**Kick-off: 8-inch FPV quadcopter for carrying loads**

Rescue and survey teams want to send tools, line and supplies across ground they can't cross on foot. They need a small quadcopter with 8-inch propellers, flown by the picture from its nose camera. We plan 2,000 a year.

**What it must do**
- Carry 3 kg as a routine load and 5 kg at most, slung underneath on the customer's 20 mm straps.
- Give at least 1.6 times its all-up weight in thrust with 5 kg aboard.
- Hover without any part of the power path running above its continuous rating.
- Weigh under 800 g without pack and load.
- Go into a 550 x 500 x 180 mm case with propellers and antennas fitted.
- Let the pilot set the camera anywhere from level to at least 35 degrees up.
- Take 50 N fore or aft on one motor, as in a clumsy landing.
- Let the crew change a damaged motor, or whatever carries it, with hand tools and no soldering.
- Work in dry weather from dusty ground.

**What it must fit**
- Packs: six lithium cells, 22.2 V, 0.9 kg, with an XT60 connector.
- Spares that the teams already hold: propellers for an M5 shaft, motors with four M3 holes on a 19 mm circle, boards on a 30.5 mm square, 19 mm cameras with two M2 holes in each side, 6 mm apart, and video transmitters on a 20 mm square.
- Radio: control on 915 MHz, video on 5.8 GHz through an SMA antenna 150 mm long.

**Who makes it**
A small CNC machine shop with hand assembly. It can pay for about six simple moulds and dies, not for one per part. It has no supply of carbon-fibre sheet.

---

**What each rotor has to lift**

I allow 0.8 kg for the craft, so with the 0.9 kg pack and 5 kg of load it weighs 6.7 kg. Each of the four rotors then holds 1.68 kgf in a hover. With 3 kg it is 1.18 kgf. The 1.6 thrust ratio asks for 10.7 kgf in all, or 2.68 kgf per rotor for short bursts.

**Where the motors go**

The propellers are 203 mm across. A square layout with 238 mm between motors would leave the left and right discs only 35 mm apart. The tail carries the antennas and is almost 30 mm wide at propeller height, so the blades would pass 3 to 4 mm from it. I widen the layout to 279 mm across and keep 238 mm lengthwise. The discs now clear the tail by about 24 mm. Over the discs the craft is 482 x 441 mm, inside the case.

The video antenna would reach about 193 mm if it stood upright, too tall for the case. It leans back 40 degrees, which brings its tip to 162 mm and keeps it within the rear discs' length.

**Arms that can be changed**

One plate cut as a cross would have the fewest joints, but one broken arm would scrap it and mean stripping the whole craft. I use four separate arms, clamped between a 3 mm lower deck and a 3 mm clamp plate. One outline serves all four corners, because an arm turned over is its own mirror image.

The arms run 35 degrees off the cross axis, so each pair meets 21 mm before or behind the middle. That leaves room between them for two strap slots in the clamp plate. The payload hangs on that plate, directly under the arm roots.

Two 2 mm dowels place each arm before any bolt is in. Two M3 bolts and the bolt of a standoff then hold it. To change an arm, the crew takes twelve screws out from below and one brace bolt, and the clamp plate drops off. The boards stay on the deck.

**Arm section and material**

With no carbon sheet, I choose phenolic laminate. It routes cleanly, insulates and is light. The arm is 11 x 8 mm, and a rotor's 3.0 kgf peak acts 140 mm from the plates' edge: 29.4 x 140 / (11 x 8² / 6) = 35 MPa. The laminate breaks at about 100 MPa in bending, 2.9 times as much. An arm of 6 mm would save about 30 g with its shorter screws, but it would bear 62 MPa, and a margin of only 100 / 62 = 1.6 is too little against a break in flight.

Stiffness is the weak point. At about 8 GPa the tip rises 16.4 x 140³ / (3 x 8,000 x 469) = 4 mm in a hover with 5 kg; at 6 mm thick it would rise more than 9 mm. Aluminium arms 6 mm thick would be stiffer still, but they add about 50 g, far more than is left under the mass limit, and stay bent after a knock. Carbon would be about six times as stiff in the same outline. I keep the outline ready for it.

**The braces**

A 50 N push fore or aft on one motor puts 50 x cos 35° x 140 / 161 = 36 MPa into one arm root. A flat brace between the front and rear arm, 32 mm inboard of the motors, passes about 36 N to the other arm, and the worst root falls to about 20 MPa. The brace is 3 mm thick and 8.2 mm wide in the middle. As a strut with free ends it would buckle at π² x 8,000 x 18.5 / 186² = 42 N; its flat bolted ends raise that.

**Rotor drives**

I drive the propellers directly, since a reducer would add mass and a wearing part on each arm. The motor is an outrunner with a bought 28 x 10 mm wound stator at 1,300 rpm/V, which gives 60 / (2π x 1,300) = 7.3 mN m/A.

| | Thrust each | Torque | Motor |
|---|---|---|---|
| Hover, 5 kg | 1.68 kgf | 0.24 N m | continuous limit |
| Rated | 2.1 kgf | 0.30 N m | 30 s |
| Peak | 3.0 kgf | 0.43 N m | 3 s, at 60 A |

These thrusts are estimates for a test stand to confirm.

Two shielded 685 bearings sit 9 mm apart, middle to middle, in an aluminium base. Thrust pulls the shaft upward and passes through its end screw, a washer, the lower bearing and a shoulder in the base, so no glue carries it. A 4 mm spacer between the inner rings is held to 0.02 mm, as are the shoulder's faces, to let the clamped bearings run freely. The three bands can add up to 0.06 mm, and the bearings' axial play must be shown to take that.

The bell is aluminium for lightness. The ring behind the magnets must carry flux, so it is mild steel. These parts are turned and milled: 8,000 sets a year keep a lathe busy without special tools. The propellers are where a mould pays, because twisted blades are slow to mill. Glass-filled nylon is meant to give them the strength; the stress in their roots at 18,700 rpm has still to be worked out.

**Current, heat and plugs**

A hover takes about 46 A with 3 kg and 80 A with 5 kg. The customer's XT60 bears 60 A. I can't change the plug, so 5 kg overloads it by a third for the roughly four minutes that a pack lasts. The controller limits the battery to 180 A for 3 s, 110 A for 30 s and 80 A after that. On a low pack, at 20 V, a hover with 5 kg takes 80 x 22.2 / 20 = 89 A, and the last limit would force the craft down. It must rise, and plugs, leads, board and motors must bear it without end; will the buyer accept packs with a larger plug? I leave out a fuse, because an open one drops the craft.

Each motor has a three-pole 30 A plug at its arm root, which carries about 27 A rms in the heaviest hover. The motor comes off with its plug, unsoldered. Its three leads run along the arm under a snap-on PVC cover.

The power board sits below the flight controller on rubber grommets. It loses about 12 W with 3 kg and 25 W with 5 kg, so a finned heat sink hangs in the 6.6 mm between board and deck.

**Nose, top and tail**

The camera pivots between two upright plates tabbed into both decks. A second screw on each side runs in a curved slot, whose ends stop the tilt at 0 and 40 degrees. The pack lies on the 2 mm top plate, on a rubber pad thicker than the screw heads. A loose pack would bring the craft down, so a 20 mm hook-and-loop strap runs under the plate, where tape keeps it in place, and closes over the pack. Its 300 mm go round a pack 50 mm wide and high with about 90 mm to overlap. The transmitter sits in the rear bay. Behind it, one printed nylon mount on the rear standoffs holds both antennas, the receiver and the battery leads.

**Order of assembly**

Dowels and arms go on the clamp plate, then the deck, bolts, standoffs and braces. Motors are built on the bench, then fitted from above with screws from below. Power board, arm plugs, flight controller, transmitter, tail and camera cage follow. The top plate, with the pack strap taped beneath it, closes the frame, and the propellers go on last.

**Check against the brief**

- Payload 3 and 5 kg: to be tested. The arms bear the peak on paper at 8 mm, with 35 of 100 MPa, but fatigue at their bolt holes and the clamp plate's bending at its strap slots aren't calculated yet and must be. The arms' softness may upset the flight control, so I need their natural frequency, and a tethered flight comes before any free one.
- Thrust 1.6 times weight: 12 / 6.7 = 1.8 by estimate, for 3 s at a time, to be tested. After 30 s the 80 A limit leaves nothing above a hover with 5 kg, and too little on a low pack.
- Continuous ratings in a hover: by estimate the plugs carry 46 of 60 A and 19 of 30 A with 3 kg, but their maker must confirm these ratings as continuous, and the heat in the power board and the covered leads is still to be calculated. Missed with 5 kg at the battery plug. There the motors have no margin left, and the power board's cooling relies on the flight being short, so it must improve too.
- Mass under 800 g: about 790 g by estimate, to be weighed. The pieces make up 745 g, the leads 30 g and the parts on the boards 15 g. A larger plug, thicker leads, heavier motors and taller feet won't fit in the other 10 g, so their mass has to be saved elsewhere.
- Case: met, 482 x 441 x 162 mm.
- Camera tilt: met, 0 to 40 degrees.
- 50 N on a motor: met by calculation, about 20 of 100 MPa in the worst root.
- Exchange without soldering: met, if the spare motor already carries its half of the plug.
- Spares, radios and pack connector: met, but a larger plug for 5 kg would give up the XT60; the arm also takes motors on a 16 mm circle. The strap for the pack is part of the craft.
- Dust: to be tested. The bearings are shielded, but the motors and boards are open.
- Moulds and dies: met with six, for two propellers, the wire cover, its strip, the board's heat sink and the battery pad.

Two more faults stay open. The craft stands on the tips of its brace bolts with the clamp plate only 5 mm off the ground, so a bulky load has to be strapped on with the craft lifted or set on top of it. Both bring hands near the propellers, so the load must go on before the pack is plugged in and come off after it is unplugged. The craft needs taller feet. The case has only 18 mm to spare, which would leave 23 mm under the plate, so feet for a bulky load must fold or come off. And the camera's lens stands 4 to 5 mm ahead of the side plates at every tilt, open to a knock, so the plates must reach further forward.

The model that follows still has the power path that 5 kg overloads, and this holds up its release.

design.py (build123d, millimetres) builds the pieces and their assembly, and ends with product, the parts list, where each made piece names the folder of its shop programs. Its other words: bodies: what moves as one, the first standing still; joins: how the copies of a body hold; joints: a tree, each at 0 in the pose drawn; holds_by: the pair that keeps a setting, or hand, or load; stops: copies that meet at the end of a range; cables: drawn only; order: each copy with the way it comes from, and how far; show: about six seconds of the product at work; carries: the load of its use; yearly: how many are made in a year; spec: the ratings, loads, sizes and flows of such a product; drives: what moves each axis; tools: tool points with their payload; balances: it walks, flies, swims or balances; tolerances: datums, sizes and fits that matter, by piece. Part 1 of 2:

FILE: design.py
"""8-inch heavy-payload FPV quadcopter, braced frame. The nose points to -y; the craft's own left is +x."""

import math

from build123d import *


# ---------------------------------------------------------------- frame
MOTOR_X, MOTOR_Y = 139.5, 119  # 367 mm from motor to motor across the diagonal
ARM_ANGLE = 35
ARM_T, DECK_T, CLAMP_T, TOP_T, BRACE_T, CHEEK_T = 8, 3, 3, 2, 3, 2.5
STANDOFF_D, STANDOFF_H = 5, 35
STANDOFF_TAP = 9.5  # from each end
ARM_TOP = 16  # the craft stands on the tips of its four brace bolts
ARM_Z = ARM_TOP - ARM_T
DECK_TOP = ARM_TOP + DECK_T
TOP_Z = DECK_TOP + STANDOFF_H
M3_HOLE, M3_CORE, M2_HOLE = 3.2, 2.5, 2.2
LEAD_IN, DRILLED_MAX = 0.3, 5  # the chamfer at a mouth; a plate's holes under this size are drilled
PRESS_NUT_HOLE, PRESS_NUT_SHANK, PRESS_NUT_HEAD, PRESS_NUT_H = 4.2, 4.3, 5.56, 1.5  # the shank's knurl, 4.68 over its crests, broaches the laminate; drawn plain
DOWEL_D, DOWEL_TIGHT, DOWEL_SLIP, DOWEL_FREE = 2, 1.95, 2.05, 2.1  # the pin, and its holes in clamp plate, arm and deck
WASHER_T = 0.5
RELIEF_R = 0.85  # dog-bone that lets a square tab seat in a routed slot

FRONT_POST, MID_POST, REAR_POST = (15.5, -89.5), (9.5, 35.5), (10, 96.5)
STACK_PITCH = 30.5  # standard 30.5 x 30.5 flight stack
VTX_PITCH, VTX_Y = 20, 72  # standard 20 x 20 pattern; the longest capacitor has 2.9 free over its vent

# Outlines are corners (x, y, radius). Those of an arm count from its motor's axis, x outward.
ARM_W = 11
ARM_PAD = [(27.5, 0, 1), (20, 7, 20), (7.5, 12.2, 3.5), (0, 9, 4), (-7.5, 12.2, 3.5), (-18, ARM_W / 2, 10)]
ARM_LUG = [(-39, -ARM_W / 2, 5), (-34.5, -13.3, 3.5), (-29, -13.3, 3.5), (-24.5, -ARM_W / 2, 3)]
ARM_WINDOW = [(22.5, 0, 1.3), (12, 6, 1.3), (12, -6, 1.3)]
ARM_ROOT_W, ARM_ROOT_FLARE = 11, (-143, -150)  # the root widens round the standoff's bolt
ARM_GAP = 0.2  # between the roots of a left and a right arm
ARM_BOLTS = (-162, -146)
ARM_DOWELS = ((-168, -2), (-154, -2))  # they place and clock the arm before a bolt is in
BRACE_BOLT = (-32, -9.3)
MOTOR_PCD, MOTOR_PCD_SMALL, SHAFT_CLEAR_D = 19, 16, 8  # the arm takes both standard motor patterns

BRACE_SIDE = [(123.5, 33, 60), (132, 106.5, 3), (115.3, 97.5, 3)]  # the ends lie under the arms
BRACE_SLOT, BRACE_SLOT_W = ((125.2, 74), (126.8, 88)), 2.4

WAIST = [(25, 31, 4), (25, 39.5, 4)]  # the lobe that carries an arm's outer bolt
WAIST_X, WAIST_Y = 20, 19
DECK_NOSE = [(5.5, -102.5, 4), (10.5, -106.5, 3), (17.5, -101, 10), (21, -89.5, 8), (16.5, -81, 5), (16.5, -44, 5)]
DECK_TAIL = [(17, 44, 5), (17, 84, 10), (14.5, 91, 8), (14.5, 102, 4)]
DECK_WINDOWS = [[(0, -58, 1.5), (9, -46, 1.5), (-9, -46, 1.5)], [(0, -65, 1.5), (-9, -77, 1.5), (9, -77, 1.5)],
                [(3.5, -61.5, 1.5), (12.5, -73.5, 1.5), (12.5, -49.5, 1.5)], [(-3.5, -61.5, 1.5), (-12.5, -49.5, 1.5), (-12.5, -73.5, 1.5)]]
DECK_VENT_D, VTX_VENT = 16, (10, 26)  # air for the boards
CLAMP_END = (14, 41.5, 6)
STRAP_SLOT, STRAP_X = (3, 22), 11  # for a 20 mm payload strap

TOP_SIDE = [(8.3, -89, 5), (9.8, -95.5, 1.5), (17, -94, 5), (21, -89, 5), (19.5, -82.5, 5), (15.3, -79.5, 4), (15.3, -36, 60), (13.5, -10, 60),
            (13.5, 27, 10), (17, 33, 5), (17, 41.5, 4), (14.8, 46, 5), (10.8, 82, 6), (14.8, 88, 3), (12.8, 100, 8), (7, 105, 1), (6, 94, 4.5)]
TOP_FRONT_SLOT = [(1, -79, 2), (4, -76.5, 3), (4, -51.5, 3), (1, -47.5, 1.5)]
TOP_REAR_SLOT = [(1.5, 43, 3), (6.8, 46.5, 3), (4.3, 73.5, 3.5)]
TOP_EYE_Y, TOP_EYE_D, TOP_PIN_X, TOP_PIN_D = 86, 6, 6.7, 1.6

PAD_T = 2  # keeps the battery off the screw heads
PAD_SIDE = [(0, -17.5, 0.5), (11.5, -31.5, 0.5), (14.6, -31.5, 0.5), (13.3, -10, 20), (13.3, 27, 10), (16.7, 33, 5), (16.7, 41.5, 4), (14.6, 46, 5),
            (12, 69, 0.5), (4.9, 71, 0.5), (7, 46.3, 3), (0, 42, 3)]
PAD_WINDOWS = [[(1.7, 36.5, 0.6), (1.7, 19.5, 0.6), (8.3, 27.3, 0.6)], [(10, 23.8, 0.6), (2.7, 15.2, 0.6), (10, 6.8, 0.6)],
               [(1.7, 11, 0.6), (1.7, 1.6, 0.6), (9.6, 1.6, 0.6)], [(1.7, -1.6, 0.6), (1.7, -11, 0.6), (9.6, -1.6, 0.6)],
               [(10, -6.8, 0.6), (2.7, -15.2, 0.6), (10, -23.8, 0.6)]]
PAD_HOLE_D = 6.2
PACK_STRAP_W, PACK_STRAP_T, PACK_STRAP_Y, PACK_SIZE = 20, 1.5, 7, (50, 50)  # drawn closed round a pack of this width and height

COVER_L, COVER_W, COVER_H, COVER_WALL, COVER_AT = 65, 9.4, 4.4, 1, -79  # wire cover, and its middle along the arm
COVER_BARB, COVER_GRIP = 0.35, 0.1  # the cover snaps over the leads onto a strip that is taped to the arm, and pinches it

# ---------------------------------------------------------------- camera cage
CAMERA_W = 19  # standard 19 mm micro camera, M2 side holes
CAMERA_Y, CAMERA_Z, CAMERA_TILT, TILT_MAX = -96, 32.5, 25, 40
CAMERA_FRONT, CAMERA_BACK, CAMERA_TAP = 4.5, 6.5, 4.5
LENS_D, LENS_REACH, LENS_L, GLASS_D = 14.5, 14, 4.5, 12
LOCK_R = 6  # a second screw runs in a curved slot this far below the pivot
LOCK_WASHER_T = 0.5
CHEEK_BACK, CHEEK_FRONT = -80, -106.5
CHEEK_WINDOW = [(-84, 41, 1.5), (-84, 50, 1.5), (-97, 50, 1.5), (-101.5, 44, 1.5)]
TAB_L, TAB_PLAY, TAB_LEAD, TOP_TAB_Y = 5, 0.2, 0.6, -86
CHEEK_X = (CAMERA_W + CHEEK_T) / 2

# ---------------------------------------------------------------- 2810 motor; heights from the arm's top face
MOTOR_H, SEAT_Z = 40, 23
BASE_D, BASE_T, BASE_SCALLOP_D, BASE_SCALLOP_AT = 26, 4, 11, 14
TUBE_D, TUBE_STEP_D, TUBE_TOP = 14, 15.4, 16.5
BEARING_BORE, BEARING_D, BEARING_W, BEARING_INNER_D, BEARING_OUTER_ID = 5, 11, 5, 6.9, 9.1  # 685
BEARING_Z = (2.5, TUBE_TOP - BEARING_W)
SEAT_PRESS, SHOULDER_D = 0.01, 9.6  # an N7 seat, with retaining compound for when it is hot; the shoulder touches the outer rings only
SPACER_Z, SPACER_L = BEARING_Z[0] + BEARING_W, BEARING_Z[1] - BEARING_Z[0] - BEARING_W  # between the inner rings, as long as the shoulder
SPACER_BAND = 0.02  # plus or minus, on the spacer's length and on each face of the shoulder, so that the clamped bearings run free
SPACER_BORE, SPACER_D, SPACER_NOSE = 5.1, 9.2, 0.8  # the shoulder centres it until the shaft is in
STATOR_D, STATOR_H, STATOR_Z, TEETH = 28, 10, 6, 12
YOKE_D, TOOTH_W, SHOE_D, SLOT_GAP, END_TURN = 16.8, 2.4, 25.8, 1.6, 1.5
KEY_W, KEY_AT, KEY_H, KEY_PLAY = 2.4, 8, 1.4, 0.1  # a lug on the stator's insulation enters a slot in the base, so that the leads fall in their scallop
POLES, AIR_GAP, MAGNET_H, MAGNET_W, GLUE = 14, 0.2, 11, 5.3, 0.02
COMB_H, COMB_PLAY, COMB_TAPER = 1.5, 0.1, 0.15  # teeth under the bell's spigot space the magnets; the rotor is balanced with putty in the gaps below them
BELL_D, RING_Z, RING_TOP = 34, 5, 18.5
RING_BORE, RING_PRESS, SPIGOT_BORE = 31.8, 0.08, 30
SPIGOT_Z = TUBE_TOP
COMB_Z = SPIGOT_Z - COMB_H
BELL_RIM_Z, BELL_CROWN, SEAT_D = 19.6, (7, 22.3), 13
COLLAR_TOP, COLLAR_D = 18.3, 6.6  # the bell's underside seats on the shaft's collar
SPOKES, SPOKE_PITCH, SPOKE_W, WINDOW_D, WINDOW_R = 5, 5.4, 1.2, (14.6, 29.8), 1.3  # each spoke is a pair of ribs
SHAFT_D, SHAFT_PRESS, THREAD_Z, THREAD_PITCH = 5, 0.02, 29, 0.8  # standard M5 propeller seat
SHAFT_TAP = 7.5
KNURL_D, KNURL_TOP = 5.06, 21  # a straight knurl above the collar keys the bell; the ground seat above it centres it
JOURNAL_D = BEARING_BORE - 0.015  # slides in the tightest bearing bore, 4.992
SHAFT_FOOT = BEARING_Z[0] + 0.4  # ends inside the lower ring, so that the screw clamps ring, spacer and ring against the collar
LEAD_D, LEAD_PITCH, LEAD_Z, LEAD_START = 2, 2.2, 2.2, -11.7  # 18 AWG motor leads
SHRINK_L, SHRINK_WALL = 15, 0.35  # the heat-shrink sleeve where they leave the motor

# ---------------------------------------------------------------- 8 x 4.5 propeller
BLADES, HUB_D, HUB_H, HUB_BORE, DRAFT = 3, 14, 8, 5.1, 1
HUB_POCKET_R, HUB_POCKET_W, HUB_POCKET_ARC, HUB_POCKET_H = 4.8, 1.5, 70, 6  # cored from below
# radius, width seen from above, blade angle, sweep of the chord's middle, its height, thickness
BLADE = [(4.5, 9, 20, 0, 4, 3.8), (11, 12.8, 22, 0.5, 4.4, 3.4), (20, 16.2, 25, 0.6, 4.7, 3), (32, 19.8, 25, 0.3, 4.8, 2.6), (45, 20.3, 21.5, 1, 5.1, 2.3),
         (60, 17.8, 17, 2.2, 5.3, 1.9), (75, 14.5, 13.6, 2.9, 5.1, 1.6), (88, 10.8, 11.6, 2.6, 4.9, 1.3), (96, 8, 10.7, 1.8, 4.5, 1.1), (101.5, 4.6, 10.1, 0.4, 4.3, 1)]
CAMBER, TRAILING_EDGE, ROOT_BLEND = 0.04, 0.7, 0.5
PROP_NUT_H = 7
# name, side, end, hand (1 anticlockwise from above), angle of the first blade, angle of the first spoke
ROTORS = [("front left", 1, -1, -1, 14, 70), ("front right", -1, -1, 1, 68, 16), ("rear right", -1, 1, -1, 47, 2), ("rear left", 1, 1, 1, 20, 37)]

# ---------------------------------------------------------------- board stack
BOARD_T, BOARD_HOLE, BOARD_R = 1.6, 4, 3
NUT_H, GROMMET_D, GROMMET_H = 2.4, 6, 4.2
GROMMET_L = 2 * GROMMET_H + BOARD_T
ESC_W, ESC_TAB_W, ESC_TAB_END, FC_W = 42, 14, 29, 37
ESC_Z = DECK_TOP + NUT_H + GROMMET_H
FC_Z = ESC_Z + GROMMET_L
PHASE_X, PHASE_Y, PHASE_HOLE = 19.2, (10, 6, 2), 1.8  # motor pads along each side
BATTERY_PAD, BATTERY_HOLE, BATTERY_LEAD_D = (3.4, 23.5), 3.8, 4.2  # 12 AWG
SINK_W, SINK_L, SINK_BASE, SINK_FIN, SINK_FIN_H, SINK_PITCH = 34, 40, 1.2, 1, 3.2, 3  # under the power board, its fins fore and aft
SINK_NOTCH, SINK_NOTCH_R, GAP_PAD_T = 11.7, 2.5, 1.6  # the corners clear the grommets; the pad flows round the board's parts
SINK_Z = ESC_Z - GAP_PAD_T
CAP_D, CAP_L, CAP_PITCH, CAP_LEG_D = 12.5, 20, 5, 0.6
CAP_HOLE, CAP_HOLE_Y, CAP_LEG_L, CAP_RISE = 0.8, 27.6, 2, 1
CAP_PAD = (8, 14, 4)  # foam tape takes the capacitor's weight off its legs
CAP_Y, CAP_Z = CAP_HOLE_Y + CAP_LEG_L, ESC_Z + BOARD_T + CAP_RISE
SH_PITCH, SH_H, SH_DEPTH, SH_GRIP, WIRE_D = 1, 2.9, 4.25, 2, 0.8  # JST SH sockets and their plugs
SH_SET_BACK = 0.7  # a side socket's mouth behind the board's edge
CAMERA_SOCKET, VTX_SOCKET, RX_SOCKET = (-9.5, -8.5), (5, 14.5), (-5, 14.5)  # on the flight controller

# ---------------------------------------------------------------- plugs
MR30_W, MR30_H, MR30_COVER, MR30_PITCH = 11.4, 5.3, 6, 3.5  # Amass MR30
MR30_BODY, MR30_SOCKET, MR30_NOSE, MR30_LIP = 13, 2.5, 6, (0.25, 0.9)
MR30_AT, MR30_Z, MR30_TILT = -138.5, 23.3, 12  # along the arm; the inner end is raised
XT60_W, XT60_H, XT60_L, XT60_COVER, XT60_PITCH, XT60_PIN, XT60_DEEP = 15.6, 8.2, 14, 10, 7.2, 3.5, 8  # Amass XT60H
XT60_LIP, XT60_TONGUE = (0.4, 1.5), (6, 1)
XT60_AT, XT60_LEAN, XT60_SWAY = (0.3, 104, 58.5), 45, 14

# ---------------------------------------------------------------- radios and tail mount
VTX_W, VTX_FOOT, VTX_BOARD, VTX_SINK, VTX_FINS, VTX_FIN_R = 35, 4, 1.6, 11, 10, 5
VTX_PLUG_Y, MMCX_Y = -12, -8
MOUNT_FLOOR, MOUNT_WALL, SLEEVE_D, SLEEVE_PLAY, MOUNT_RISE = 1.6, 2.4, 8, 0.3, 26
RIBS, RIB_D, RIB_CRUSH, SLEEVE_MOUTH = 3, 1.2, 0.1, (6.2, 3)  # crush ribs in each sleeve grip its standoff, behind a tapered mouth
MOUNT_X = 13  # middle of each side wall
SADDLE_Y, SADDLE_Z, SADDLE_RISE, SADDLE_T, SADDLE_FOOT = 91.5, 49.8, 17, 4, 45  # grips the battery leads under the top plate
SADDLE_X, SADDLE_BORE, SADDLE_MOUTH = (1.6, -3.6), 3.8, 3
SMA_Y, SMA_Z, SMA_LEAN, SHELF_T, SHELF_L = 110, 39, 40, 3, 14
SMA_D, SMA_HOLE, SMA_AF, SMA_PITCH = 6.35, 6.6, 8, 0.706  # SMA, 1/4-36 UNS; the 6.5 panel hole is printed larger
SMA_POCKET, SMA_BOSS_D = 8.2, 13  # a hexagon under the shelf keeps the socket from turning
SMA_NUT_H, SMA_BARREL, SMA_TAIL, SMA_PLUG_Z, SMA_PLUG_H = 2, 11, 7, 3, 8
STEM_D, STEM_L, STEM_BEND, CAP_ANT_D, CAP_ANT_H = 3.6, 129, 5, 16, 12.5  # the coax stem is bent aside by hand
T_Y, T_Z, T_SPAN, T_HUB_D, T_HUB_L, T_WIRE_D, T_TIP = 128.5, 24.5, 141, 4, 30, 1.6, (3.3, 12.5)
T_STEM, CLIP_D, CLIP_W, CLIP_MOUTH = 9, 9, 3.6, 3.3
RX_SIZE, RX_Y = (11, 17, 4), 105.5

UP = (Align.CENTER, Align.CENTER, Align.MIN)
DOWN = (Align.CENTER, Align.CENTER, Align.MAX)
SIDES = (1, -1)


# ================================================================ helpers
def outline(corners):
    """A face from corners (x, y, radius): straight edges, each corner rounded to its radius."""
    points, arcs = [Vector(x, y) for x, y, _ in corners], []
    for k, (corner, (_, _, radius)) in enumerate(zip(points, corners)):
        back, on = (points[k - 1] - corner).normalized(), (points[(k + 1) % len(points)] - corner).normalized()
        half = math.radians(back.get_angle(on)) / 2
        reach = radius / math.tan(half)
        arcs.append((corner + back * reach, corner + (back + on).normalized() * (radius / math.sin(half) - radius), corner + on * reach))
    edges = []
    for before, arc in zip(arcs[-1:] + arcs, arcs):
        edges.append(Edge.make_line(before[2], arc[0]))
        if (arc[0] - arc[2]).length > 1e-6:
            edges.append(Edge.make_three_point_arc(*arc))
    face = Face(Wire(edges))
    return face if face.normal_at().Z > 0 else -face


def both_sides(corners):
    """The corners of the +x side, and their mirror image on the way back."""
    return corners + [(-x, y, r) for x, y, r in reversed(corners) if x]


def both_ends(corners):
    """The corners of the +y end, after their mirror image."""
    return [(x, -y, r) for x, y, r in reversed(corners) if y] + corners


def pair(x, y):
    return [(x, y), (-x, y)]


def four(x, y):
    return [(side * x, end * y) for _, side, end, *_ in ROTORS]


def on_arm(along, across=0):
    """A point of the rear left arm, in the frame's x and y."""
    point = Vector(along, across).rotate(Axis.Z, ARM_ANGLE)
    return MOTOR_X + point.X, MOTOR_Y + point.Y


def tab_slot():
    """The slot for a camera plate's tab, with a relief in each corner."""
    wide, long = CHEEK_T + TAB_PLAY, TAB_L + TAB_PLAY
    with BuildSketch(mode=Mode.PRIVATE) as slot:
        Rectangle(wide, long)
        with GridLocations(wide - RELIEF_R * 1.3, long - RELIEF_R * 1.3, 2, 2):
            Circle(RELIEF_R)
    return slot.face()


def mouths(plate):
    """The edges of a plate's drilled holes."""
    return plate.edges().filter_by(GeomType.CIRCLE).filter_by(lambda edge: edge.is_closed and edge.radius < DRILLED_MAX / 2)


DOWELS = [place for dowel in ARM_DOWELS for place in four(*on_arm(*dowel))]
PRESS_NUTS = [place for along in ARM_BOLTS for place in four(*on_arm(along))]
END_POSTS = pair(*FRONT_POST) + pair(*REAR_POST)
POSTS = END_POSTS + four(*MID_POST)
STACK = four(STACK_PITCH / 2, STACK_PITCH / 2)
VTX_HOLES = [(x, VTX_Y + y) for x, y in four(VTX_PITCH / 2, VTX_PITCH / 2)]
MOTOR_HOLES = four(MOTOR_PCD / 2 * math.sqrt(0.5), MOTOR_PCD / 2 * math.sqrt(0.5))
MIDDLE = both_ends([(WAIST_X, WAIST_Y, 10), *WAIST])


# ================================================================ frame
def make_arm():
    """One arm serves all four corners: turned over, it is its own mirror image."""
    lean = math.radians(ARM_ANGLE)
    root = lambda across: (ARM_GAP / 2 - MOTOR_X + across * math.sin(lean)) / math.cos(lean)
    post = Vector(MID_POST[0] - MOTOR_X, MID_POST[1] - MOTOR_Y).rotate(Axis.Z, -ARM_ANGLE)
    pad = [(x, -y, r) for x, y, r in reversed(ARM_PAD[1:])] + ARM_PAD
    foot = [(ARM_ROOT_FLARE[0], ARM_W / 2, 8), (ARM_ROOT_FLARE[1], ARM_ROOT_W, 4), (root(ARM_ROOT_W), ARM_ROOT_W, 2), (root(-ARM_W / 2), -ARM_W / 2, 1.5)]
    with BuildPart() as arm:
        with BuildSketch():
            add(outline(pad + foot + ARM_LUG))
            add(outline(ARM_WINDOW), mode=Mode.SUBTRACT)
            Circle(SHAFT_CLEAR_D / 2, mode=Mode.SUBTRACT)
            with PolarLocations((MOTOR_PCD + MOTOR_PCD_SMALL) / 4, 4, 45):
                SlotCenterToCenter((MOTOR_PCD - MOTOR_PCD_SMALL) / 2, M3_HOLE, mode=Mode.SUBTRACT)
        extrude(amount=ARM_T)
        with Locations(*[(along, 0) for along in ARM_BOLTS], post, BRACE_BOLT):
            Hole(M3_HOLE / 2)
        with Locations(*ARM_DOWELS):
            Hole(DOWEL_SLIP / 2)
        chamfer(mouths(arm), LEAD_IN)
    return arm.part


def make_side_brace():
    with BuildPart() as brace:
        with BuildSketch():
            add(outline(both_ends(BRACE_SIDE)))
            for end in SIDES:
                a, b = (Vector(x, end * y) for x, y in BRACE_SLOT)
                SlotCenterPoint((a + b) / 2, b, BRACE_SLOT_W, mode=Mode.SUBTRACT)
        extrude(amount=BRACE_T)
        x, y = on_arm(*BRACE_BOLT)
        with Locations((x, y), (x, -y)):
            Hole(M3_HOLE / 2)
        chamfer(mouths(brace).group_by(Axis.Z)[-1], LEAD_IN)
    return brace.part


def make_lower_deck():
    with BuildPart() as deck:
        with BuildSketch():
            add(outline(both_sides(DECK_NOSE + MIDDLE + DECK_TAIL)))
            for window in DECK_WINDOWS:
                add(outline(window), mode=Mode.SUBTRACT)
            Circle(DECK_VENT_D / 2, mode=Mode.SUBTRACT)
            with Locations((0, VTX_Y)):
                RectangleRounded(*VTX_VENT, 3, mode=Mode.SUBTRACT)
            slot = tab_slot()
            with Locations(*pair(CHEEK_X, CAMERA_Y)):
                add(slot, mode=Mode.SUBTRACT)
        extrude(amount=DECK_T)
        with Locations(*POSTS, *STACK, *VTX_HOLES):
            Hole(M3_HOLE / 2)
        with Locations(*DOWELS):
            Hole(DOWEL_FREE / 2)
        chamfer(mouths(deck).group_by(Axis.Z)[0], LEAD_IN)
        with Locations(*PRESS_NUTS):
            Hole(PRESS_NUT_HOLE / 2)  # a broaching nut wants a sharp edge
    return deck.part


def make_clamp_plate():
    with BuildPart() as plate:
        with BuildSketch():
            add(outline(both_sides(both_ends([(WAIST_X, WAIST_Y, 10), *WAIST, CLAMP_END]))))
            Circle(DECK_VENT_D / 2 - 2, mode=Mode.SUBTRACT)
            with Locations(*pair(STRAP_X, 0)):
                SlotOverall(STRAP_SLOT[1], STRAP_SLOT[0], rotation=90, mode=Mode.SUBTRACT)
        extrude(amount=CLAMP_T)
        with Locations(*PRESS_NUTS, *four(*MID_POST), *STACK):  # a key reaches the stack screws through the last four
            Hole(M3_HOLE / 2)
        with Locations(*DOWELS):
            Hole(DOWEL_TIGHT / 2)
        chamfer(mouths(plate), LEAD_IN)
    return plate.part


def make_top_plate():
    with BuildPart() as plate:
        with BuildSketch():
            add(outline(both_sides(TOP_SIDE)))
            for window in (TOP_FRONT_SLOT, TOP_REAR_SLOT):
                add(outline(both_sides(window)), mode=Mode.SUBTRACT)
            with Locations((0, TOP_EYE_Y)):
                Circle(TOP_EYE_D / 2, mode=Mode.SUBTRACT)
            slot = tab_slot()
            with Locations(*pair(CHEEK_X, TOP_TAB_Y)):
                add(slot, mode=Mode.SUBTRACT)
        extrude(amount=TOP_T)
        with Locations(*POSTS):
            Hole(M3_HOLE / 2)
        chamfer(mouths(plate).group_by(Axis.Z)[-1], LEAD_IN)
        with Locations(*pair(TOP_PIN_X, TOP_EYE_Y)):
            Hole(TOP_PIN_D / 2)
    return plate.part


def make_camera_plate():
    """Drawn flat: its x is the frame's y, its y the frame's z."""
    edge = [(CHEEK_BACK, DECK_TOP, 0.5), (CHEEK_BACK, TOP_Z, 0.5), (CHEEK_FRONT + 7, TOP_Z, 8), (CHEEK_FRONT, TOP_Z - 9, 10), (CHEEK_FRONT, DECK_TOP + 6, 10), (CHEEK_FRONT + 2, DECK_TOP, 0.5)]
    with BuildPart() as plate:
        with BuildSketch() as sketch:
            add(outline(edge))
            for y, z, high in ((TOP_TAB_Y, TOP_Z, TOP_T), (CAMERA_Y, DECK_TOP, DECK_T)):
                with Locations((y, z)):
                    Rectangle(TAB_L, 2 * high)
                    with Locations(*pair(TAB_L / 2 + RELIEF_R, 0)):
                        Circle(RELIEF_R, mode=Mode.SUBTRACT)  # lets the shoulder seat
            rows = sketch.vertices().group_by(Axis.Y)
            chamfer(rows[0] + rows[-1], TAB_LEAD)
            add(outline(CHEEK_WINDOW), mode=Mode.SUBTRACT)
            with BuildLine(mode=Mode.PRIVATE) as track:
                CenterArc((CAMERA_Y, CAMERA_Z), LOCK_R, 270 - TILT_MAX, TILT_MAX)
            SlotArc(track.edge(), M2_HOLE, mode=Mode.SUBTRACT)
        extrude(amount=CHEEK_T)
        with Locations((CAMERA_Y, CAMERA_Z)):
            Hole(M2_HOLE / 2)
    return plate.part


def make_battery_pad():
    with BuildPart() as pad:
        with BuildSketch():
            add(outline(both_sides(PAD_SIDE)))
            for window in PAD_WINDOWS:
                for side in SIDES:
                    add(outline([(side * x, y, r) for x, y, r in window]), mode=Mode.SUBTRACT)
            with Locations(*pair(*MID_POST)):
                Circle(PAD_HOLE_D / 2, mode=Mode.SUBTRACT)
        extrude(amount=PAD_T)
    return pad.part


def cover_section():
    """Open below. Each wall ends in a barb, which slopes both ways so that the cover comes off again."""
    wide, inner = COVER_W / 2, COVER_W / 2 - COVER_WALL
    return outline(both_sides([(inner, COVER_H - COVER_WALL, 0.5), (inner, 2 * COVER_BARB, 0), (inner - COVER_BARB, COVER_BARB, 0), (inner, 0, 0), (wide, 0, 0.3), (wide, COVER_H, 1.5)]))


def strip_section():
    wide = (COVER_W + COVER_GRIP) / 2 - COVER_WALL
    return outline(both_sides([(wide - COVER_BARB, 0, 0), (wide - COVER_BARB, COVER_BARB, 0), (wide, 2 * COVER_BARB, 0), (wide, COVER_WALL, 0.2)]))


def make_profile(section):
    with BuildPart() as length:
        with BuildSketch(Plane.YZ):
            add(section)
        extrude(amount=COVER_L / 2, both=True)
    return length.part


def make_wire_cover():
    return make_profile(cover_section())


def make_cover_strip():
    return make_profile(strip_section())


SHELF = Pos(0, SMA_Y, SMA_Z) * Rot(-SMA_LEAN, 0, 0)  # the SMA socket's seat: z along the video antenna
SADDLE = Pos(0, SADDLE_Y, SADDLE_Z) * Rot(SADDLE_RISE, 0, 0)  # y along the battery leads


def make_tail_mount():
    """Two sleeves on the rear standoffs, a saddle for the battery leads, a shelf for the video antenna, two clips for the T antenna, a floor for the receiver."""
    post_y, wide = REAR_POST[1], 2 * MOUNT_X + MOUNT_WALL
    with BuildPart() as mount:
        with BuildSketch(Plane.XY.offset(DECK_TOP)):
            add(outline(both_sides([(REAR_POST[0], post_y - SLEEVE_D / 2, 1), (wide / 2, post_y, 1), (wide / 2, T_Y, 1)])))
        extrude(amount=MOUNT_FLOOR)
        with Locations(*[(x, y, DECK_TOP) for x, y in pair(*REAR_POST)]):
            Cylinder(SLEEVE_D / 2, STANDOFF_H, align=UP)
        for side in SIDES:
            with BuildSketch(Plane.YZ.offset(side * MOUNT_X)):
                Polygon((post_y, DECK_TOP), (T_Y, DECK_TOP), (T_Y, T_Z + CLIP_D / 2 - 1), (SMA_Y + 6, SMA_Z - 2), (SMA_Y - 5, DECK_TOP + MOUNT_RISE), (post_y, DECK_TOP + MOUNT_RISE), align=None)
            extrude(amount=MOUNT_WALL / 2, both=True)
            with BuildSketch(Plane.YZ.offset(side * MOUNT_X)):
                with Locations((T_Y, (DECK_TOP + T_Z + CLIP_D / 2) / 2)):
                    RectangleRounded(CLIP_D, T_Z + CLIP_D / 2 - DECK_TOP, 2.5)
            extrude(amount=CLIP_W / 2, both=True)
        with BuildSketch(Plane.XY.offset(SADDLE_FOOT)):
            add(outline(both_sides([(REAR_POST[0], SADDLE_Y - SADDLE_T / 2, 2), (*REAR_POST, 0), (REAR_POST[0] - SLEEVE_D / 2, SADDLE_Y + SADDLE_T / 2, 1)])))
        extrude(amount=TOP_Z - SLEEVE_PLAY - SADDLE_FOOT)
        with Locations(*[SADDLE * Pos(x, 0, 0) for x in SADDLE_X]):
            Cylinder(SADDLE_BORE / 2, 2 * SADDLE_T, rotation=(90, 0, 0), mode=Mode.SUBTRACT)
            Box(SADDLE_MOUTH, 2 * SADDLE_T, 2 * SADDLE_T, align=UP, mode=Mode.SUBTRACT)
        with Locations(SHELF):
            Box(2 * MOUNT_X, SHELF_L, SHELF_T, align=DOWN)
            Cylinder(SMA_BOSS_D / 2, SHELF_T + SMA_NUT_H + LEAD_IN, align=DOWN)
            Cylinder(SMA_HOLE / 2, SHELF_T, align=DOWN, mode=Mode.SUBTRACT)
        with BuildSketch(Plane(SHELF).offset(-SHELF_T)):
            RegularPolygon(SMA_POCKET / 2, 6, major_radius=False)
        extrude(amount=-SMA_NUT_H, mode=Mode.SUBTRACT)
        for depth, flats in ((SMA_NUT_H, SMA_POCKET), (SMA_NUT_H + LEAD_IN, SMA_POCKET + 2 * LEAD_IN)):
            with BuildSketch(Plane(SHELF).offset(-SHELF_T - depth)):
                RegularPolygon(flats / 2, 6, major_radius=False)
        loft(mode=Mode.SUBTRACT)
        with BuildSketch(Plane.YZ):
            with Locations((T_Y, T_Z)):
                Circle(T_HUB_D / 2 + 0.05)
                Polygon((0, -CLIP_MOUTH / 2), (2, -CLIP_MOUTH / 2), (CLIP_D / 2, -T_HUB_D / 2 - 0.2), (CLIP_D / 2, T_HUB_D / 2 + 0.2), (2, CLIP_MOUTH / 2), (0, CLIP_MOUTH / 2), align=None)
        extrude(amount=wide, both=True, mode=Mode.SUBTRACT)
        with BuildSketch(Plane.XY.offset(DECK_TOP)):
            with Locations(*pair(*REAR_POST)):
                Circle((STANDOFF_D + SLEEVE_PLAY) / 2)
                with PolarLocations((STANDOFF_D - RIB_CRUSH + RIB_D) / 2, RIBS, 90):
                    Circle(RIB_D / 2, mode=Mode.SUBTRACT)
        extrude(amount=STANDOFF_H, mode=Mode.SUBTRACT)
        with Locations(*[(x, y, DECK_TOP) for x, y in pair(*REAR_POST)]):
            Cone(SLEEVE_MOUTH[0] / 2, STANDOFF_D / 2 - RIB_CRUSH, SLEEVE_MOUTH[1], align=UP, mode=Mode.SUBTRACT)
    return mount.part


# ================================================================ motor and propeller
def turned(profile):
    """The half section (radius, height) of a turned piece, in the XZ plane."""
    return Plane.XZ * outline([(r, z, 0) for r, z in profile])


def key_slot(play=0):
    """From the scallop of the leads inward."""
    with BuildSketch(mode=Mode.PRIVATE) as slot:
        SlotCenterPoint((-BASE_SCALLOP_AT, 0), (-KEY_AT, 0), KEY_W - play)
    return slot.face()


def make_motor_base():
    seat, shoulder, tube = (BEARING_D - SEAT_PRESS) / 2, SHOULDER_D / 2, TUBE_D / 2
    lower, upper = BEARING_Z[0] + BEARING_W, BEARING_Z[1]
    with BuildPart() as base:
        revolve(turned([(seat + LEAD_IN, 0), (BASE_D / 2, 0), (BASE_D / 2, BASE_T), (TUBE_STEP_D / 2, BASE_T), (TUBE_STEP_D / 2, STATOR_Z), (tube, STATOR_Z),
                        (tube, TUBE_TOP - LEAD_IN), (tube - LEAD_IN, TUBE_TOP), (seat + LEAD_IN, TUBE_TOP), (seat, TUBE_TOP - LEAD_IN), (seat, upper),
                        (shoulder, upper), (shoulder, lower), (seat, lower), (seat, LEAD_IN)]), Axis.Z)
        with PolarLocations(BASE_SCALLOP_AT, 4):
            Cylinder(BASE_SCALLOP_D / 2, BASE_T, align=UP, mode=Mode.SUBTRACT)  # air for the windings, and the leads' way out
        extrude(key_slot(), amount=STATOR_Z, mode=Mode.SUBTRACT)
        with Locations(*MOTOR_HOLES):
            Cylinder(1.5, BASE_T, align=UP, mode=Mode.SUBTRACT)
    return base.part


def make_bearing_spacer():
    bore, nose, body = SPACER_BORE / 2, COLLAR_D / 2, SPACER_D / 2
    with BuildPart() as spacer:
        revolve(turned([(bore, 0), (nose, 0), (nose, SPACER_NOSE), (body, SPACER_NOSE), (body, SPACER_L - SPACER_NOSE), (nose, SPACER_L - SPACER_NOSE),
                        (nose, SPACER_L), (bore + LEAD_IN, SPACER_L), (bore, SPACER_L - LEAD_IN)]), Axis.Z)
    return spacer.part


def bell_windows():
    with BuildSketch(mode=Mode.PRIVATE) as windows:
        Circle(WINDOW_D[1] / 2)
        Circle(WINDOW_D[0] / 2, mode=Mode.SUBTRACT)
        with PolarLocations(BELL_D / 4, SPOKES):
            with GridLocations(0, SPOKE_PITCH, 1, 2):
                Rectangle(BELL_D / 2, SPOKE_W, mode=Mode.SUBTRACT)
        offset(amount=-WINDOW_R)
        offset(amount=WINDOW_R)  # rounds every corner
    return windows.sketch


def make_bell():
    bore, spigot = SHAFT_D / 2, (RING_BORE + RING_PRESS) / 2
    with BuildPart() as bell:
        revolve(turned([(bore + LEAD_IN, COLLAR_TOP), (SPIGOT_BORE / 2, COLLAR_TOP), (SPIGOT_BORE / 2, COMB_Z), (spigot - COMB_TAPER, COMB_Z),
                        (spigot, SPIGOT_Z), (spigot, RING_TOP), (BELL_D / 2, RING_TOP), (BELL_D / 2, BELL_RIM_Z - LEAD_IN), (BELL_D / 2 - LEAD_IN, BELL_RIM_Z),
                        BELL_CROWN, (SEAT_D / 2, SEAT_Z), (bore, SEAT_Z), (bore, COLLAR_TOP + LEAD_IN)]), Axis.Z)
        extrude(bell_windows(), amount=SEAT_Z, mode=Mode.SUBTRACT)
        with BuildSketch(Plane.XY.offset(COMB_Z)):
            with PolarLocations(SPIGOT_BORE / 2, POLES):
                Rectangle(4, MAGNET_W + COMB_PLAY)
        extrude(amount=COMB_H, mode=Mode.SUBTRACT)
    return bell.part


def make_flux_ring():
    bore, outside = RING_BORE / 2, BELL_D / 2
    with BuildPart() as ring:
        revolve(turned([(bore, RING_Z), (outside, RING_Z), (outside, RING_TOP), (bore + LEAD_IN, RING_TOP), (bore, RING_TOP - LEAD_IN)]), Axis.Z)
    return ring.part


def make_motor_shaft():
    r, journal, seat, foot = SHAFT_D / 2, JOURNAL_D / 2, (SHAFT_D + SHAFT_PRESS) / 2, SHAFT_FOOT
    with BuildPart() as shaft:
        revolve(turned([(1.5, foot), (journal - LEAD_IN, foot), (journal, foot + LEAD_IN), (journal, TUBE_TOP), (COLLAR_D / 2, TUBE_TOP), (COLLAR_D / 2, COLLAR_TOP),
                        (KNURL_D / 2, COLLAR_TOP), (KNURL_D / 2, KNURL_TOP), (seat, KNURL_TOP),
                        (seat, SEAT_Z - LEAD_IN), (r, SEAT_Z), (r, MOTOR_H - 0.5), (r - 0.5, MOTOR_H), (M3_CORE / 2, MOTOR_H), (M3_CORE / 2, foot + SHAFT_TAP), (1.5, foot + SHAFT_TAP)]), Axis.Z)
    return shaft.part


def blade_point(station, hand, share, lift=0):
    """A point over the blade's mean line; share runs from 0 at the leading edge to 1 at the trailing edge."""
    radius, wide, angle, sweep, high, _ = station
    ahead = wide * (0.5 - share)
    return Vector(radius, hand * (sweep + ahead), high + ahead * math.tan(math.radians(angle)) + 4 * CAMBER * wide * share * (1 - share) + lift)


def blade_section(station, hand):
    """A cambered four-digit aerofoil with a blunt trailing edge."""
    thick, points = station[-1], []
    for k in range(-6, 7):
        share = (k / 6) ** 2
        form = 5 * (0.2969 * share**0.5 - 0.126 * share - 0.3516 * share**2 + 0.2843 * share**3 - 0.1036 * share**4)
        points.append(blade_point(station, hand, share, math.copysign((thick - 0.3 * TRAILING_EDGE) * form + TRAILING_EDGE / 2 * share, k)))
    return Wire([Edge.make_spline(points, parameters=list(range(13))), Edge.make_line(points[-1], points[0])])


def make_propeller(hand):
    blade = Solid.make_loft([blade_section(station, hand) for station in BLADE])
    with BuildPart() as propeller:
        Cone(HUB_D / 2, HUB_D / 2 - HUB_H * math.tan(math.radians(DRAFT / 2)), HUB_H, align=UP, rotation=(0, 0, 180 / BLADES))
        with PolarLocations(0, BLADES):
            add(blade)
        roots = propeller.faces().filter_by(GeomType.CONE).edges().filter_by(GeomType.BSPLINE)
        fillet(roots.sort_by(SortBy.LENGTH)[-BLADES:], ROOT_BLEND)
        with BuildSketch():
            with BuildLine(mode=Mode.PRIVATE) as track:
                CenterArc((0, 0), HUB_POCKET_R, -HUB_POCKET_ARC / 2, HUB_POCKET_ARC)
            with PolarLocations(0, BLADES, 180 / BLADES):  # between the blades, whose roots stay solid
                SlotArc(track.edge(), HUB_POCKET_W)
        extrude(amount=HUB_POCKET_H, taper=DRAFT, mode=Mode.SUBTRACT)
        Cylinder(HUB_BORE / 2, HUB_H, align=UP, mode=Mode.SUBTRACT)
    return propeller.part


def make_propeller_cw():
    return make_propeller(-1)


def make_propeller_ccw():
    return make_propeller(1)


def make_stator_core():
    with BuildPart() as core:
        with BuildSketch(Plane.XY.offset(STATOR_Z)):
            Circle(STATOR_D / 2)
            Circle(SHOE_D / 2, mode=Mode.SUBTRACT)
            with PolarLocations(STATOR_D / 2, TEETH, 180 / TEETH):
                Rectangle(4, SLOT_GAP, mode=Mode.SUBTRACT)
            Circle(YOKE_D / 2)
            with PolarLocations((YOKE_D + SHOE_D) / 4, TEETH):
                Rectangle((SHOE_D - YOKE_D) / 2 + 1, TOOTH_W)
            Circle(TUBE_D / 2 + GLUE, mode=Mode.SUBTRACT)
        extrude(amount=STATOR_H)
        with BuildSketch(Plane.XY.offset(STATOR_Z)):
            add(key_slot(KEY_PLAY))
            Circle(YOKE_D / 2 - 0.3, mode=Mode.INTERSECT)
            Circle(TUBE_D / 2 + GLUE, mode=Mode.SUBTRACT)
        extrude(amount=-KEY_H)
    return core.part


def make_winding():
    """Twelve coils, their crossovers under the stack, and the three phase ends."""
    middle, inner, outer, foot = STATOR_Z + STATOR_H / 2, YOKE_D / 2 + 0.1, SHOE_D / 2 - 0.4, STATOR_Z - END_TURN
    with BuildPart() as coil:
        for radius in (inner, outer):
            with BuildSketch(Plane.YZ.offset(radius)):
                with Locations((0, middle)):
                    RectangleRounded(2 * radius * math.tan(math.pi / TEETH) - 0.3, STATOR_H + 2 * END_TURN, 1.8)
        loft()
        with Locations((0, 0, middle)):
            Box(STATOR_D, TOOTH_W, STATOR_H, mode=Mode.SUBTRACT)
    with BuildPart() as winding:
        with PolarLocations(0, TEETH):
            add(coil.part)
        revolve(turned([(inner - 0.3, foot + 0.2), (inner + 0.8, foot + 0.2), (inner + 0.8, foot + 1.2), (inner - 0.3, foot + 1.2)]), Axis.Z)
        with Locations(*[(LEAD_START + 0.6, k * LEAD_PITCH, LEAD_Z - 0.6) for k in (-1, 0, 1)]):
            Cylinder(0.6, STATOR_Z - LEAD_Z + 0.4, align=UP)
    return winding.part


def make_lead_sleeve():
    with BuildPart() as sleeve:
        with BuildSketch(Plane.YZ.offset(LEAD_START)):
            with Locations((0, LEAD_Z)):
                SlotCenterToCenter(2 * LEAD_PITCH, LEAD_D + 2 * SHRINK_WALL)
                SlotCenterToCenter(2 * LEAD_PITCH, LEAD_D, mode=Mode.SUBTRACT)
        extrude(amount=-SHRINK_L)
    return sleeve.part


def make_magnet():
    with BuildPart() as magnet:
        with BuildSketch(Plane.XY.offset(SPIGOT_Z)):
            Circle(RING_BORE / 2 - GLUE)
            Circle(STATOR_D / 2 + AIR_GAP, mode=Mode.SUBTRACT)
            Rectangle(RING_BORE, MAGNET_W, align=(Align.MIN, Align.CENTER), mode=Mode.INTERSECT)
        extrude(amount=-MAGNET_H)
    return magnet.part


# ================================================================ boards
def make_power_board():
    with BuildPart() as board:
        with BuildSketch():
            add(outline(both_sides([(ESC_W / 2, -ESC_W / 2, BOARD_R), (ESC_W / 2, ESC_W / 2, BOARD_R), (ESC_TAB_W / 2, ESC_W / 2, 1), (ESC_TAB_W / 2, ESC_TAB_END, 1.5)])))
        extrude(amount=BOARD_T)
        with Locations(*STACK):
            Hole(BOARD_HOLE / 2)
        with Locations(*pair(*BATTERY_PAD)):
            Hole(BATTERY_HOLE / 2)
        with Locations(*[place for y in PHASE_Y for place in four(PHASE_X, y)]):
            Hole(PHASE_HOLE / 2)
        with Locations(*pair(CAP_PITCH / 2, CAP_HOLE_Y)):
            Hole(CAP_HOLE / 2)
    return board.part


def sink_section():
    """The base's face is at y = 0, and the fins hang below it."""
    with BuildSketch(mode=Mode.PRIVATE) as section:
        Rectangle(SINK_W, SINK_BASE + SINK_FIN_H, align=(Align.CENTER, Align.MAX))
        with Locations((0, -SINK_BASE)):
            with GridLocations(SINK_PITCH, 0, SINK_W // SINK_PITCH, 1):
                Rectangle(SINK_PITCH - SINK_FIN, SINK_FIN_H, align=(Align.CENTER, Align.MAX), mode=Mode.SUBTRACT)
        fillet(section.vertices(), 0.4)
    return section.face()


def sink_plan():
    return outline(both_sides(both_ends([(SINK_W / 2, SINK_NOTCH, 0), (SINK_NOTCH, SINK_NOTCH, SINK_NOTCH_R), (SINK_NOTCH, SINK_L / 2, 0)])))


def make_board_heat_sink():
    with BuildPart() as sink:
        with BuildSketch(Plane.XZ):
            add(sink_section())
        extrude(amount=SINK_L / 2, both=True)
        extrude(sink_plan(), amount=-SINK_BASE - SINK_FIN_H, mode=Mode.INTERSECT)
    return sink.part


def make_gap_pad():
    with BuildPart() as pad:
        extrude(sink_plan(), amount=GAP_PAD_T)
    return pad.part


def make_flight_controller():
    with BuildPart() as board:
        with BuildSketch():
            RectangleRounded(FC_W, FC_W, BOARD_R)
        extrude(amount=BOARD_T)
        with Locations(*STACK):
            Hole(BOARD_HOLE / 2)
    return board.part


# ================================================================ standard parts
def make_ring(bore, outside, high):
    with BuildPart() as ring:
        Cylinder(outside / 2, high, align=UP)
        Hole(bore / 2)
    return ring.part


def make_bearing_outer_ring():
    """With its balls and shields."""
    with BuildPart() as ring:
        Cylinder(BEARING_D / 2, BEARING_W, align=UP)
        Hole(BEARING_INNER_D / 2 + 0.05)
        with Locations((0, 0, 0), (0, 0, BEARING_W)):
            Cylinder(BEARING_OUTER_ID / 2, 0.6, mode=Mode.SUBTRACT)
    return ring.part


def make_standoff():
    with BuildPart() as post:
        Cylinder(STANDOFF_D / 2, STANDOFF_H, align=UP)
        chamfer(post.edges().filter_by(GeomType.CIRCLE), LEAD_IN)
        with Locations(Plane.XY.offset(STANDOFF_H), Plane((0, 0, 0), z_dir=(0, 0, -1))):
            Hole(1.5, STANDOFF_TAP)
    return post.part


def make_dowel():
    """ISO 2338"""
    with BuildPart() as pin:
        Cylinder(DOWEL_D / 2, CLAMP_T + ARM_T + DECK_T, align=UP)
        chamfer(pin.edges().filter_by(GeomType.CIRCLE), 0.2)
    return pin.part


def make_button_screw(length):
    """ISO 7380 M3"""
    with BuildPart() as screw:
        with BuildSketch(Plane.XZ):
            with BuildLine():
                Polyline((1.15, 1.65), (0, 1.65), (0, -length), (1.15, -length), (1.5, 0.36 - length), (1.5, 0), (2.85, 0), (2.85, 0.25))
                ThreePointArc((2.85, 0.25), (2.15, 1.12), (1.15, 1.65))
            make_face()
        revolve(axis=Axis.Z)
        with BuildSketch(Plane.XY.offset(1.65)):
            RegularPolygon(1, 6, major_radius=False)
        extrude(amount=-1.04, mode=Mode.SUBTRACT)
    return screw.part


def make_camera_screw():
    """ISO 4762 M2 x 6"""
    with BuildPart() as screw:
        revolve(turned([(0, -6), (0.75, -6), (1, -5.76), (1, 0), (1.9, 0), (1.9, 1.8), (1.75, 2), (0, 2)]), Axis.Z)
        with BuildSketch(Plane.XY.offset(2)):
            RegularPolygon(0.75, 6, major_radius=False)
        extrude(amount=-1.1, mode=Mode.SUBTRACT)
    return screw.part


def make_nut(thread, flats, high, collar=0, flange=0):
    """A hexagon nut; a lock nut has a collar for its nylon ring."""
    with BuildPart() as nut:
        with BuildSketch():
            RegularPolygon(flats / 2, 6, major_radius=False)
        extrude(amount=high)
        revolve(turned([(0, 0), (flats / 2, 0), (flats * 0.6, flats * 0.07), (flats * 0.6, high - flats * 0.07), (flats / 2, high), (0, high)]), Axis.Z, mode=Mode.INTERSECT)
        if collar:
            revolve(turned([(0, high), (flats * 0.47, high), (flats * 0.47, high + collar - 0.4), (flats * 0.4, high + collar), (0, high + collar)]), Axis.Z)
        if flange:
            revolve(turned([(0, 0), (flange / 2, 0), (flange / 2, 1), (flats / 2 - 0.2, 1.9), (0, 1.9)]), Axis.Z)
        Hole(thread / 2)
    return nut.part


def make_spring_washer():
    """DIN 127 B M2, pressed flat"""
    with BuildPart() as washer:
        add(make_ring(2.1, 4.4, LOCK_WASHER_T))
        Box(2.2, 0.2, LOCK_WASHER_T, align=(Align.MIN, Align.CENTER, Align.MIN), mode=Mode.SUBTRACT)
    return washer.part


def make_press_nut():
    """PEM KF2-M3"""
    shank, head, high = PRESS_NUT_SHANK / 2, PRESS_NUT_HEAD / 2, PRESS_NUT_H
    with BuildPart() as nut:
        revolve(turned([(1.5, -high), (shank - LEAD_IN, -high), (shank, LEAD_IN - high), (shank, 0), (head, 0), (head, high - 0.2), (head - 0.2, high), (1.5, high)]), Axis.Z)
    return nut.part


def make_grommet():
    flange, neck = GROMMET_D / 2, BOARD_HOLE / 2
    with BuildPart() as grommet:
        revolve(turned([(1.5, 0), (flange - 0.5, 0), (flange, 0.5), (flange, GROMMET_H), (neck, GROMMET_H), (neck, GROMMET_H + BOARD_T), (flange, GROMMET_H + BOARD_T),
                        (flange, GROMMET_L - 0.5), (flange - 0.5, GROMMET_L), (1.5, GROMMET_L)]), Axis.Z)
    return grommet.part


# ================================================================ bought units
def make_capacitor():
    """Along z; the legs leave its foot and bend to +y."""
    with BuildPart() as can:
        Cylinder(CAP_D / 2, CAP_L, align=UP)
        fillet(can.edges().filter_by(GeomType.CIRCLE), 0.8)
        for x, _ in pair(CAP_PITCH / 2, 0):
            with BuildLine():
                FilletPolyline((x, 0, 0), (x, 0, -CAP_LEG_L), (x, CAP_RISE + BOARD_T + 0.5, -CAP_LEG_L), radius=CAP_LEG_D)
            with BuildSketch():
                with Locations((x, 0)):
                    Circle(CAP_LEG_D / 2)
            sweep()
    return can.part


def make_capacitor_pad():
    """As the can presses it."""
    with BuildPart() as pad:
        Box(*CAP_PAD, align=UP)
        with Locations((0, 0, CAP_Z - DECK_TOP)):
            Cylinder(CAP_D / 2, CAP_L, rotation=(90, 0, 0), mode=Mode.SUBTRACT)
    return pad.part


def make_sh_socket(pins):
    """JST SH header: the mouth is at z = 0 and opens upward."""
    with BuildPart() as socket:
        Box(pins * SH_PITCH + 2, SH_H, SH_DEPTH, align=DOWN)
        Box(pins * SH_PITCH + 0.8, SH_H - 1, SH_DEPTH - 1.25, align=DOWN, mode=Mode.SUBTRACT)
    return socket.part

def make_sh_plug(pins):
    with BuildPart() as plug:
        Box(pins * SH_PITCH + 0.8, SH_H - 1, SH_DEPTH - 1.25, align=DOWN)
        Box(pins * SH_PITCH + 2, SH_H - 0.2, SH_GRIP, align=UP)
    return plug.part


def mr30_nose():
    with BuildSketch(Plane.XY.offset(MR30_BODY / 2 - MR30_SOCKET), mode=Mode.PRIVATE) as nose:
        RectangleRounded(MR30_W - 1.4, MR30_H - 1.4, 1.2)
        with GridLocations(MR30_PITCH, 0, 3, 1):
            Circle(0.75, mode=Mode.SUBTRACT)
    return nose.sketch


def mr30_lip():
    """The rim against which a cover stops."""
    with BuildSketch(mode=Mode.PRIVATE) as lip:
        RectangleRounded(MR30_W + 2 * MR30_LIP[0], MR30_H + 2 * MR30_LIP[0], 2)
    return lip.sketch


def make_arm_plug():
    """The half with the pins. A pair lies along z, its middle at z = 0."""
    with BuildPart() as plug:
        with BuildSketch(Plane.XY.offset(-MR30_BODY / 2)):
            RectangleRounded(MR30_W, MR30_H, 1.8)
        extrude(amount=MR30_BODY - MR30_SOCKET)
        extrude(Pos(0, 0, -MR30_BODY / 2) * mr30_lip(), amount=MR30_LIP[1])
        extrude(mr30_nose(), amount=-MR30_NOSE, mode=Mode.SUBTRACT)
    return plug.part


def make_arm_socket():
    with BuildPart() as socket:
        with BuildSketch(Plane.XY.offset(MR30_BODY / 2)):
            RectangleRounded(MR30_W, MR30_H, 1.8)
        extrude(amount=-MR30_SOCKET)
        extrude(Pos(0, 0, MR30_BODY / 2) * mr30_lip(), amount=-MR30_LIP[1])
        extrude(mr30_nose(), amount=-MR30_NOSE)
    return socket.part


def make_plug_cover():
    with BuildPart() as cover:
        with BuildSketch(Plane.XY.offset(MR30_BODY / 2)):
            RectangleRounded(MR30_W, MR30_H, 1.8)
            SlotOverall(MR30_W - 2, MR30_H - 2, mode=Mode.SUBTRACT)
        extrude(amount=MR30_COVER)
    return cover.part


def xt60_section(inset):
    """Two corners are cut off, so that the plug goes in one way only."""
    x, y, cut = XT60_W / 2 - inset, XT60_H / 2 - inset, 2.6 - inset / 2
    return outline([(x, -y, 0.4), (x, y, 0.4), (cut - x, y, 0.5), (-x, y - cut, 0.5), (-x, cut - y, 0.5), (cut - x, -y, 0.5)])


def xt60_tongues():
    """By these the cover latches in the plug's foot."""
    with BuildSketch(Plane.XY.offset(XT60_COVER), mode=Mode.PRIVATE) as tongues:
        with Locations(*[(1, side * (XT60_H / 2 - 0.4)) for side in SIDES]):
            Rectangle(XT60_TONGUE[0], 1.6)
    return tongues.sketch


def make_battery_plug():
    with BuildPart() as plug:
        extrude(Pos(0, 0, XT60_COVER) * xt60_section(0), amount=XT60_L)
        extrude(Pos(0, 0, XT60_COVER) * xt60_section(-XT60_LIP[0]), amount=XT60_LIP[1])
        extrude(xt60_tongues(), amount=XT60_TONGUE[1], mode=Mode.SUBTRACT)
        extrude(Pos(0, 0, XT60_COVER + XT60_L) * xt60_section(1), amount=-XT60_DEEP, mode=Mode.SUBTRACT)
        with Locations(*pair(XT60_PITCH / 2, 0)):
            Hole(XT60_PIN / 2)
    return plug.part


def make_battery_pin():
    with BuildPart() as pin:
        with Locations((0, 0, XT60_COVER - 4)):
            Cylinder(XT60_PIN / 2, XT60_L + 3, align=UP)
        fillet(pin.edges().sort_by(Axis.Z)[-1], 0.8)
    return pin.part


def make_battery_plug_cover():
    with BuildPart() as cover:
        loft([xt60_section(0.9), Pos(0, 0, XT60_COVER) * xt60_section(0.2)])
        extrude(xt60_tongues(), amount=XT60_TONGUE[1])
        extrude(xt60_section(1.6), amount=XT60_COVER, mode=Mode.SUBTRACT)
        with Locations(*[(1, side * (XT60_H / 2 - 0.6), z) for side in SIDES for z in (2, 4.3, 6.6)]):
            Box(8, 0.8, 1)  # grip ribs
    return cover.part


def make_camera():
    """The pivot is the x axis, and the lens looks along z."""
    lens = LENS_D / 2
    with BuildPart() as camera:
        with BuildSketch(Plane.XY.offset(-CAMERA_BACK)):
            RectangleRounded(CAMERA_W, CAMERA_W, 1.5)
        extrude(amount=CAMERA_BACK + CAMERA_FRONT)
        chamfer(camera.edges().group_by(Axis.Z)[-1], 0.8)
        revolve(turned([(0, CAMERA_FRONT), (lens, CAMERA_FRONT), (lens, CAMERA_FRONT + 2), (6, CAMERA_FRONT + 2), (6, LENS_REACH - LENS_L), (lens, LENS_REACH - LENS_L + 1),
                        (lens, LENS_REACH - 0.4), (lens - 0.4, LENS_REACH), (GLASS_D / 2, LENS_REACH), (GLASS_D / 2, LENS_REACH - 1.5), (0, LENS_REACH - 1.5)]), Axis.Z)
        for side in SIDES:
            with Locations(*[Plane((side * CAMERA_W / 2, y, 0), z_dir=(side, 0, 0)) for y in (0, -LOCK_R)]):
                Cylinder(1, CAMERA_TAP, align=DOWN, mode=Mode.SUBTRACT)
    return camera.part


def make_camera_lens():
    with BuildPart() as glass:
        with BuildSketch(Plane.XZ):
            with BuildLine():
                Polyline((0, LENS_REACH + 0.3), (0, LENS_REACH - 1.5), (GLASS_D / 2, LENS_REACH - 1.5), (GLASS_D / 2, LENS_REACH - 0.7))
                TangentArc((0, LENS_REACH + 0.3), (GLASS_D / 2, LENS_REACH - 0.7), tangent=(1, 0))
            make_face()
        revolve(axis=Axis.Z)
    return glass.part


def make_video_transmitter():
    with BuildPart() as unit:
        with BuildSketch(Plane.XY.offset(VTX_FOOT)):
            RectangleRounded(VTX_W, VTX_W, 2)
        extrude(amount=VTX_BOARD)
        with GridLocations(VTX_PITCH, VTX_PITCH, 2, 2):
            Cylinder(2.75, VTX_FOOT, align=UP)
            Hole(1.5)
    return unit.part


def make_heat_sink():
    floor, pitch = VTX_FOOT + VTX_BOARD, (VTX_W - 1.5) / (VTX_FINS - 1)
    with BuildPart() as sink:
        with BuildSketch(Plane.XY.offset(floor)):
            RectangleRounded(VTX_W, VTX_W, 1)
        extrude(amount=VTX_SINK)
        with BuildSketch(Plane.XZ):
            with Locations((0, floor)):
                RectangleRounded(VTX_W, 2 * VTX_SINK, VTX_FIN_R)
        extrude(amount=VTX_W / 2, both=True, mode=Mode.INTERSECT)
        with Locations((0, 0, floor + 4)):
            with GridLocations(0, pitch, 1, VTX_FINS - 1):
                Box(VTX_W, pitch - 1.5, VTX_SINK, align=UP, mode=Mode.SUBTRACT)
    return sink.part


def make_mmcx_plug():
    """A right-angle plug: it enters along -z, and its coax leaves along y."""
    with BuildPart() as plug:
        Box(3.6, 3.6, 4.4, align=UP)
        with Locations((0, 1.8, 2.6)):
            Cylinder(1.4, 5, align=UP, rotation=(-90, 0, 0))
    return plug.part


def make_sma_socket():
    with BuildPart() as socket:
        with BuildSketch(Plane.XY.offset(-SHELF_T)):
            RegularPolygon(SMA_AF / 2, 6, major_radius=False)
        extrude(amount=-SMA_NUT_H)
        with Locations((0, 0, -SHELF_T)):
            Cylinder(SMA_D / 2, SMA_BARREL, align=UP)
            Cylinder(1.5, SMA_TAIL, align=DOWN)
    return socket.part


def make_antenna_plug():
    with BuildPart() as plug:
        with BuildSketch(Plane.XY.offset(SMA_PLUG_Z)):
            RegularPolygon(SMA_AF / 2, 6, major_radius=False)
        extrude(amount=SMA_PLUG_H)
        Cylinder(SMA_D / 2, SMA_BARREL - SHELF_T, align=UP, mode=Mode.SUBTRACT)
    return plug.part


def make_video_antenna():
    foot = SMA_PLUG_Z + SMA_PLUG_H
    with BuildPart() as antenna:
        with Locations((0, 0, foot)):
            Cylinder(2.6, 8, align=UP)
        with Locations(Pos(0, 0, foot + 2) * Rot(0, -STEM_BEND, 0)):
            Cylinder(STEM_D / 2, STEM_L, align=UP)
            with Locations((0, 0, STEM_L)):
                Cylinder(2.7, 4, align=DOWN)
                Cylinder(CAP_ANT_D / 2, CAP_ANT_H, align=UP)
        fillet([e for e in antenna.edges().filter_by(GeomType.CIRCLE) if e.radius > CAP_ANT_D / 2 - 0.1], 1)
    return antenna.part
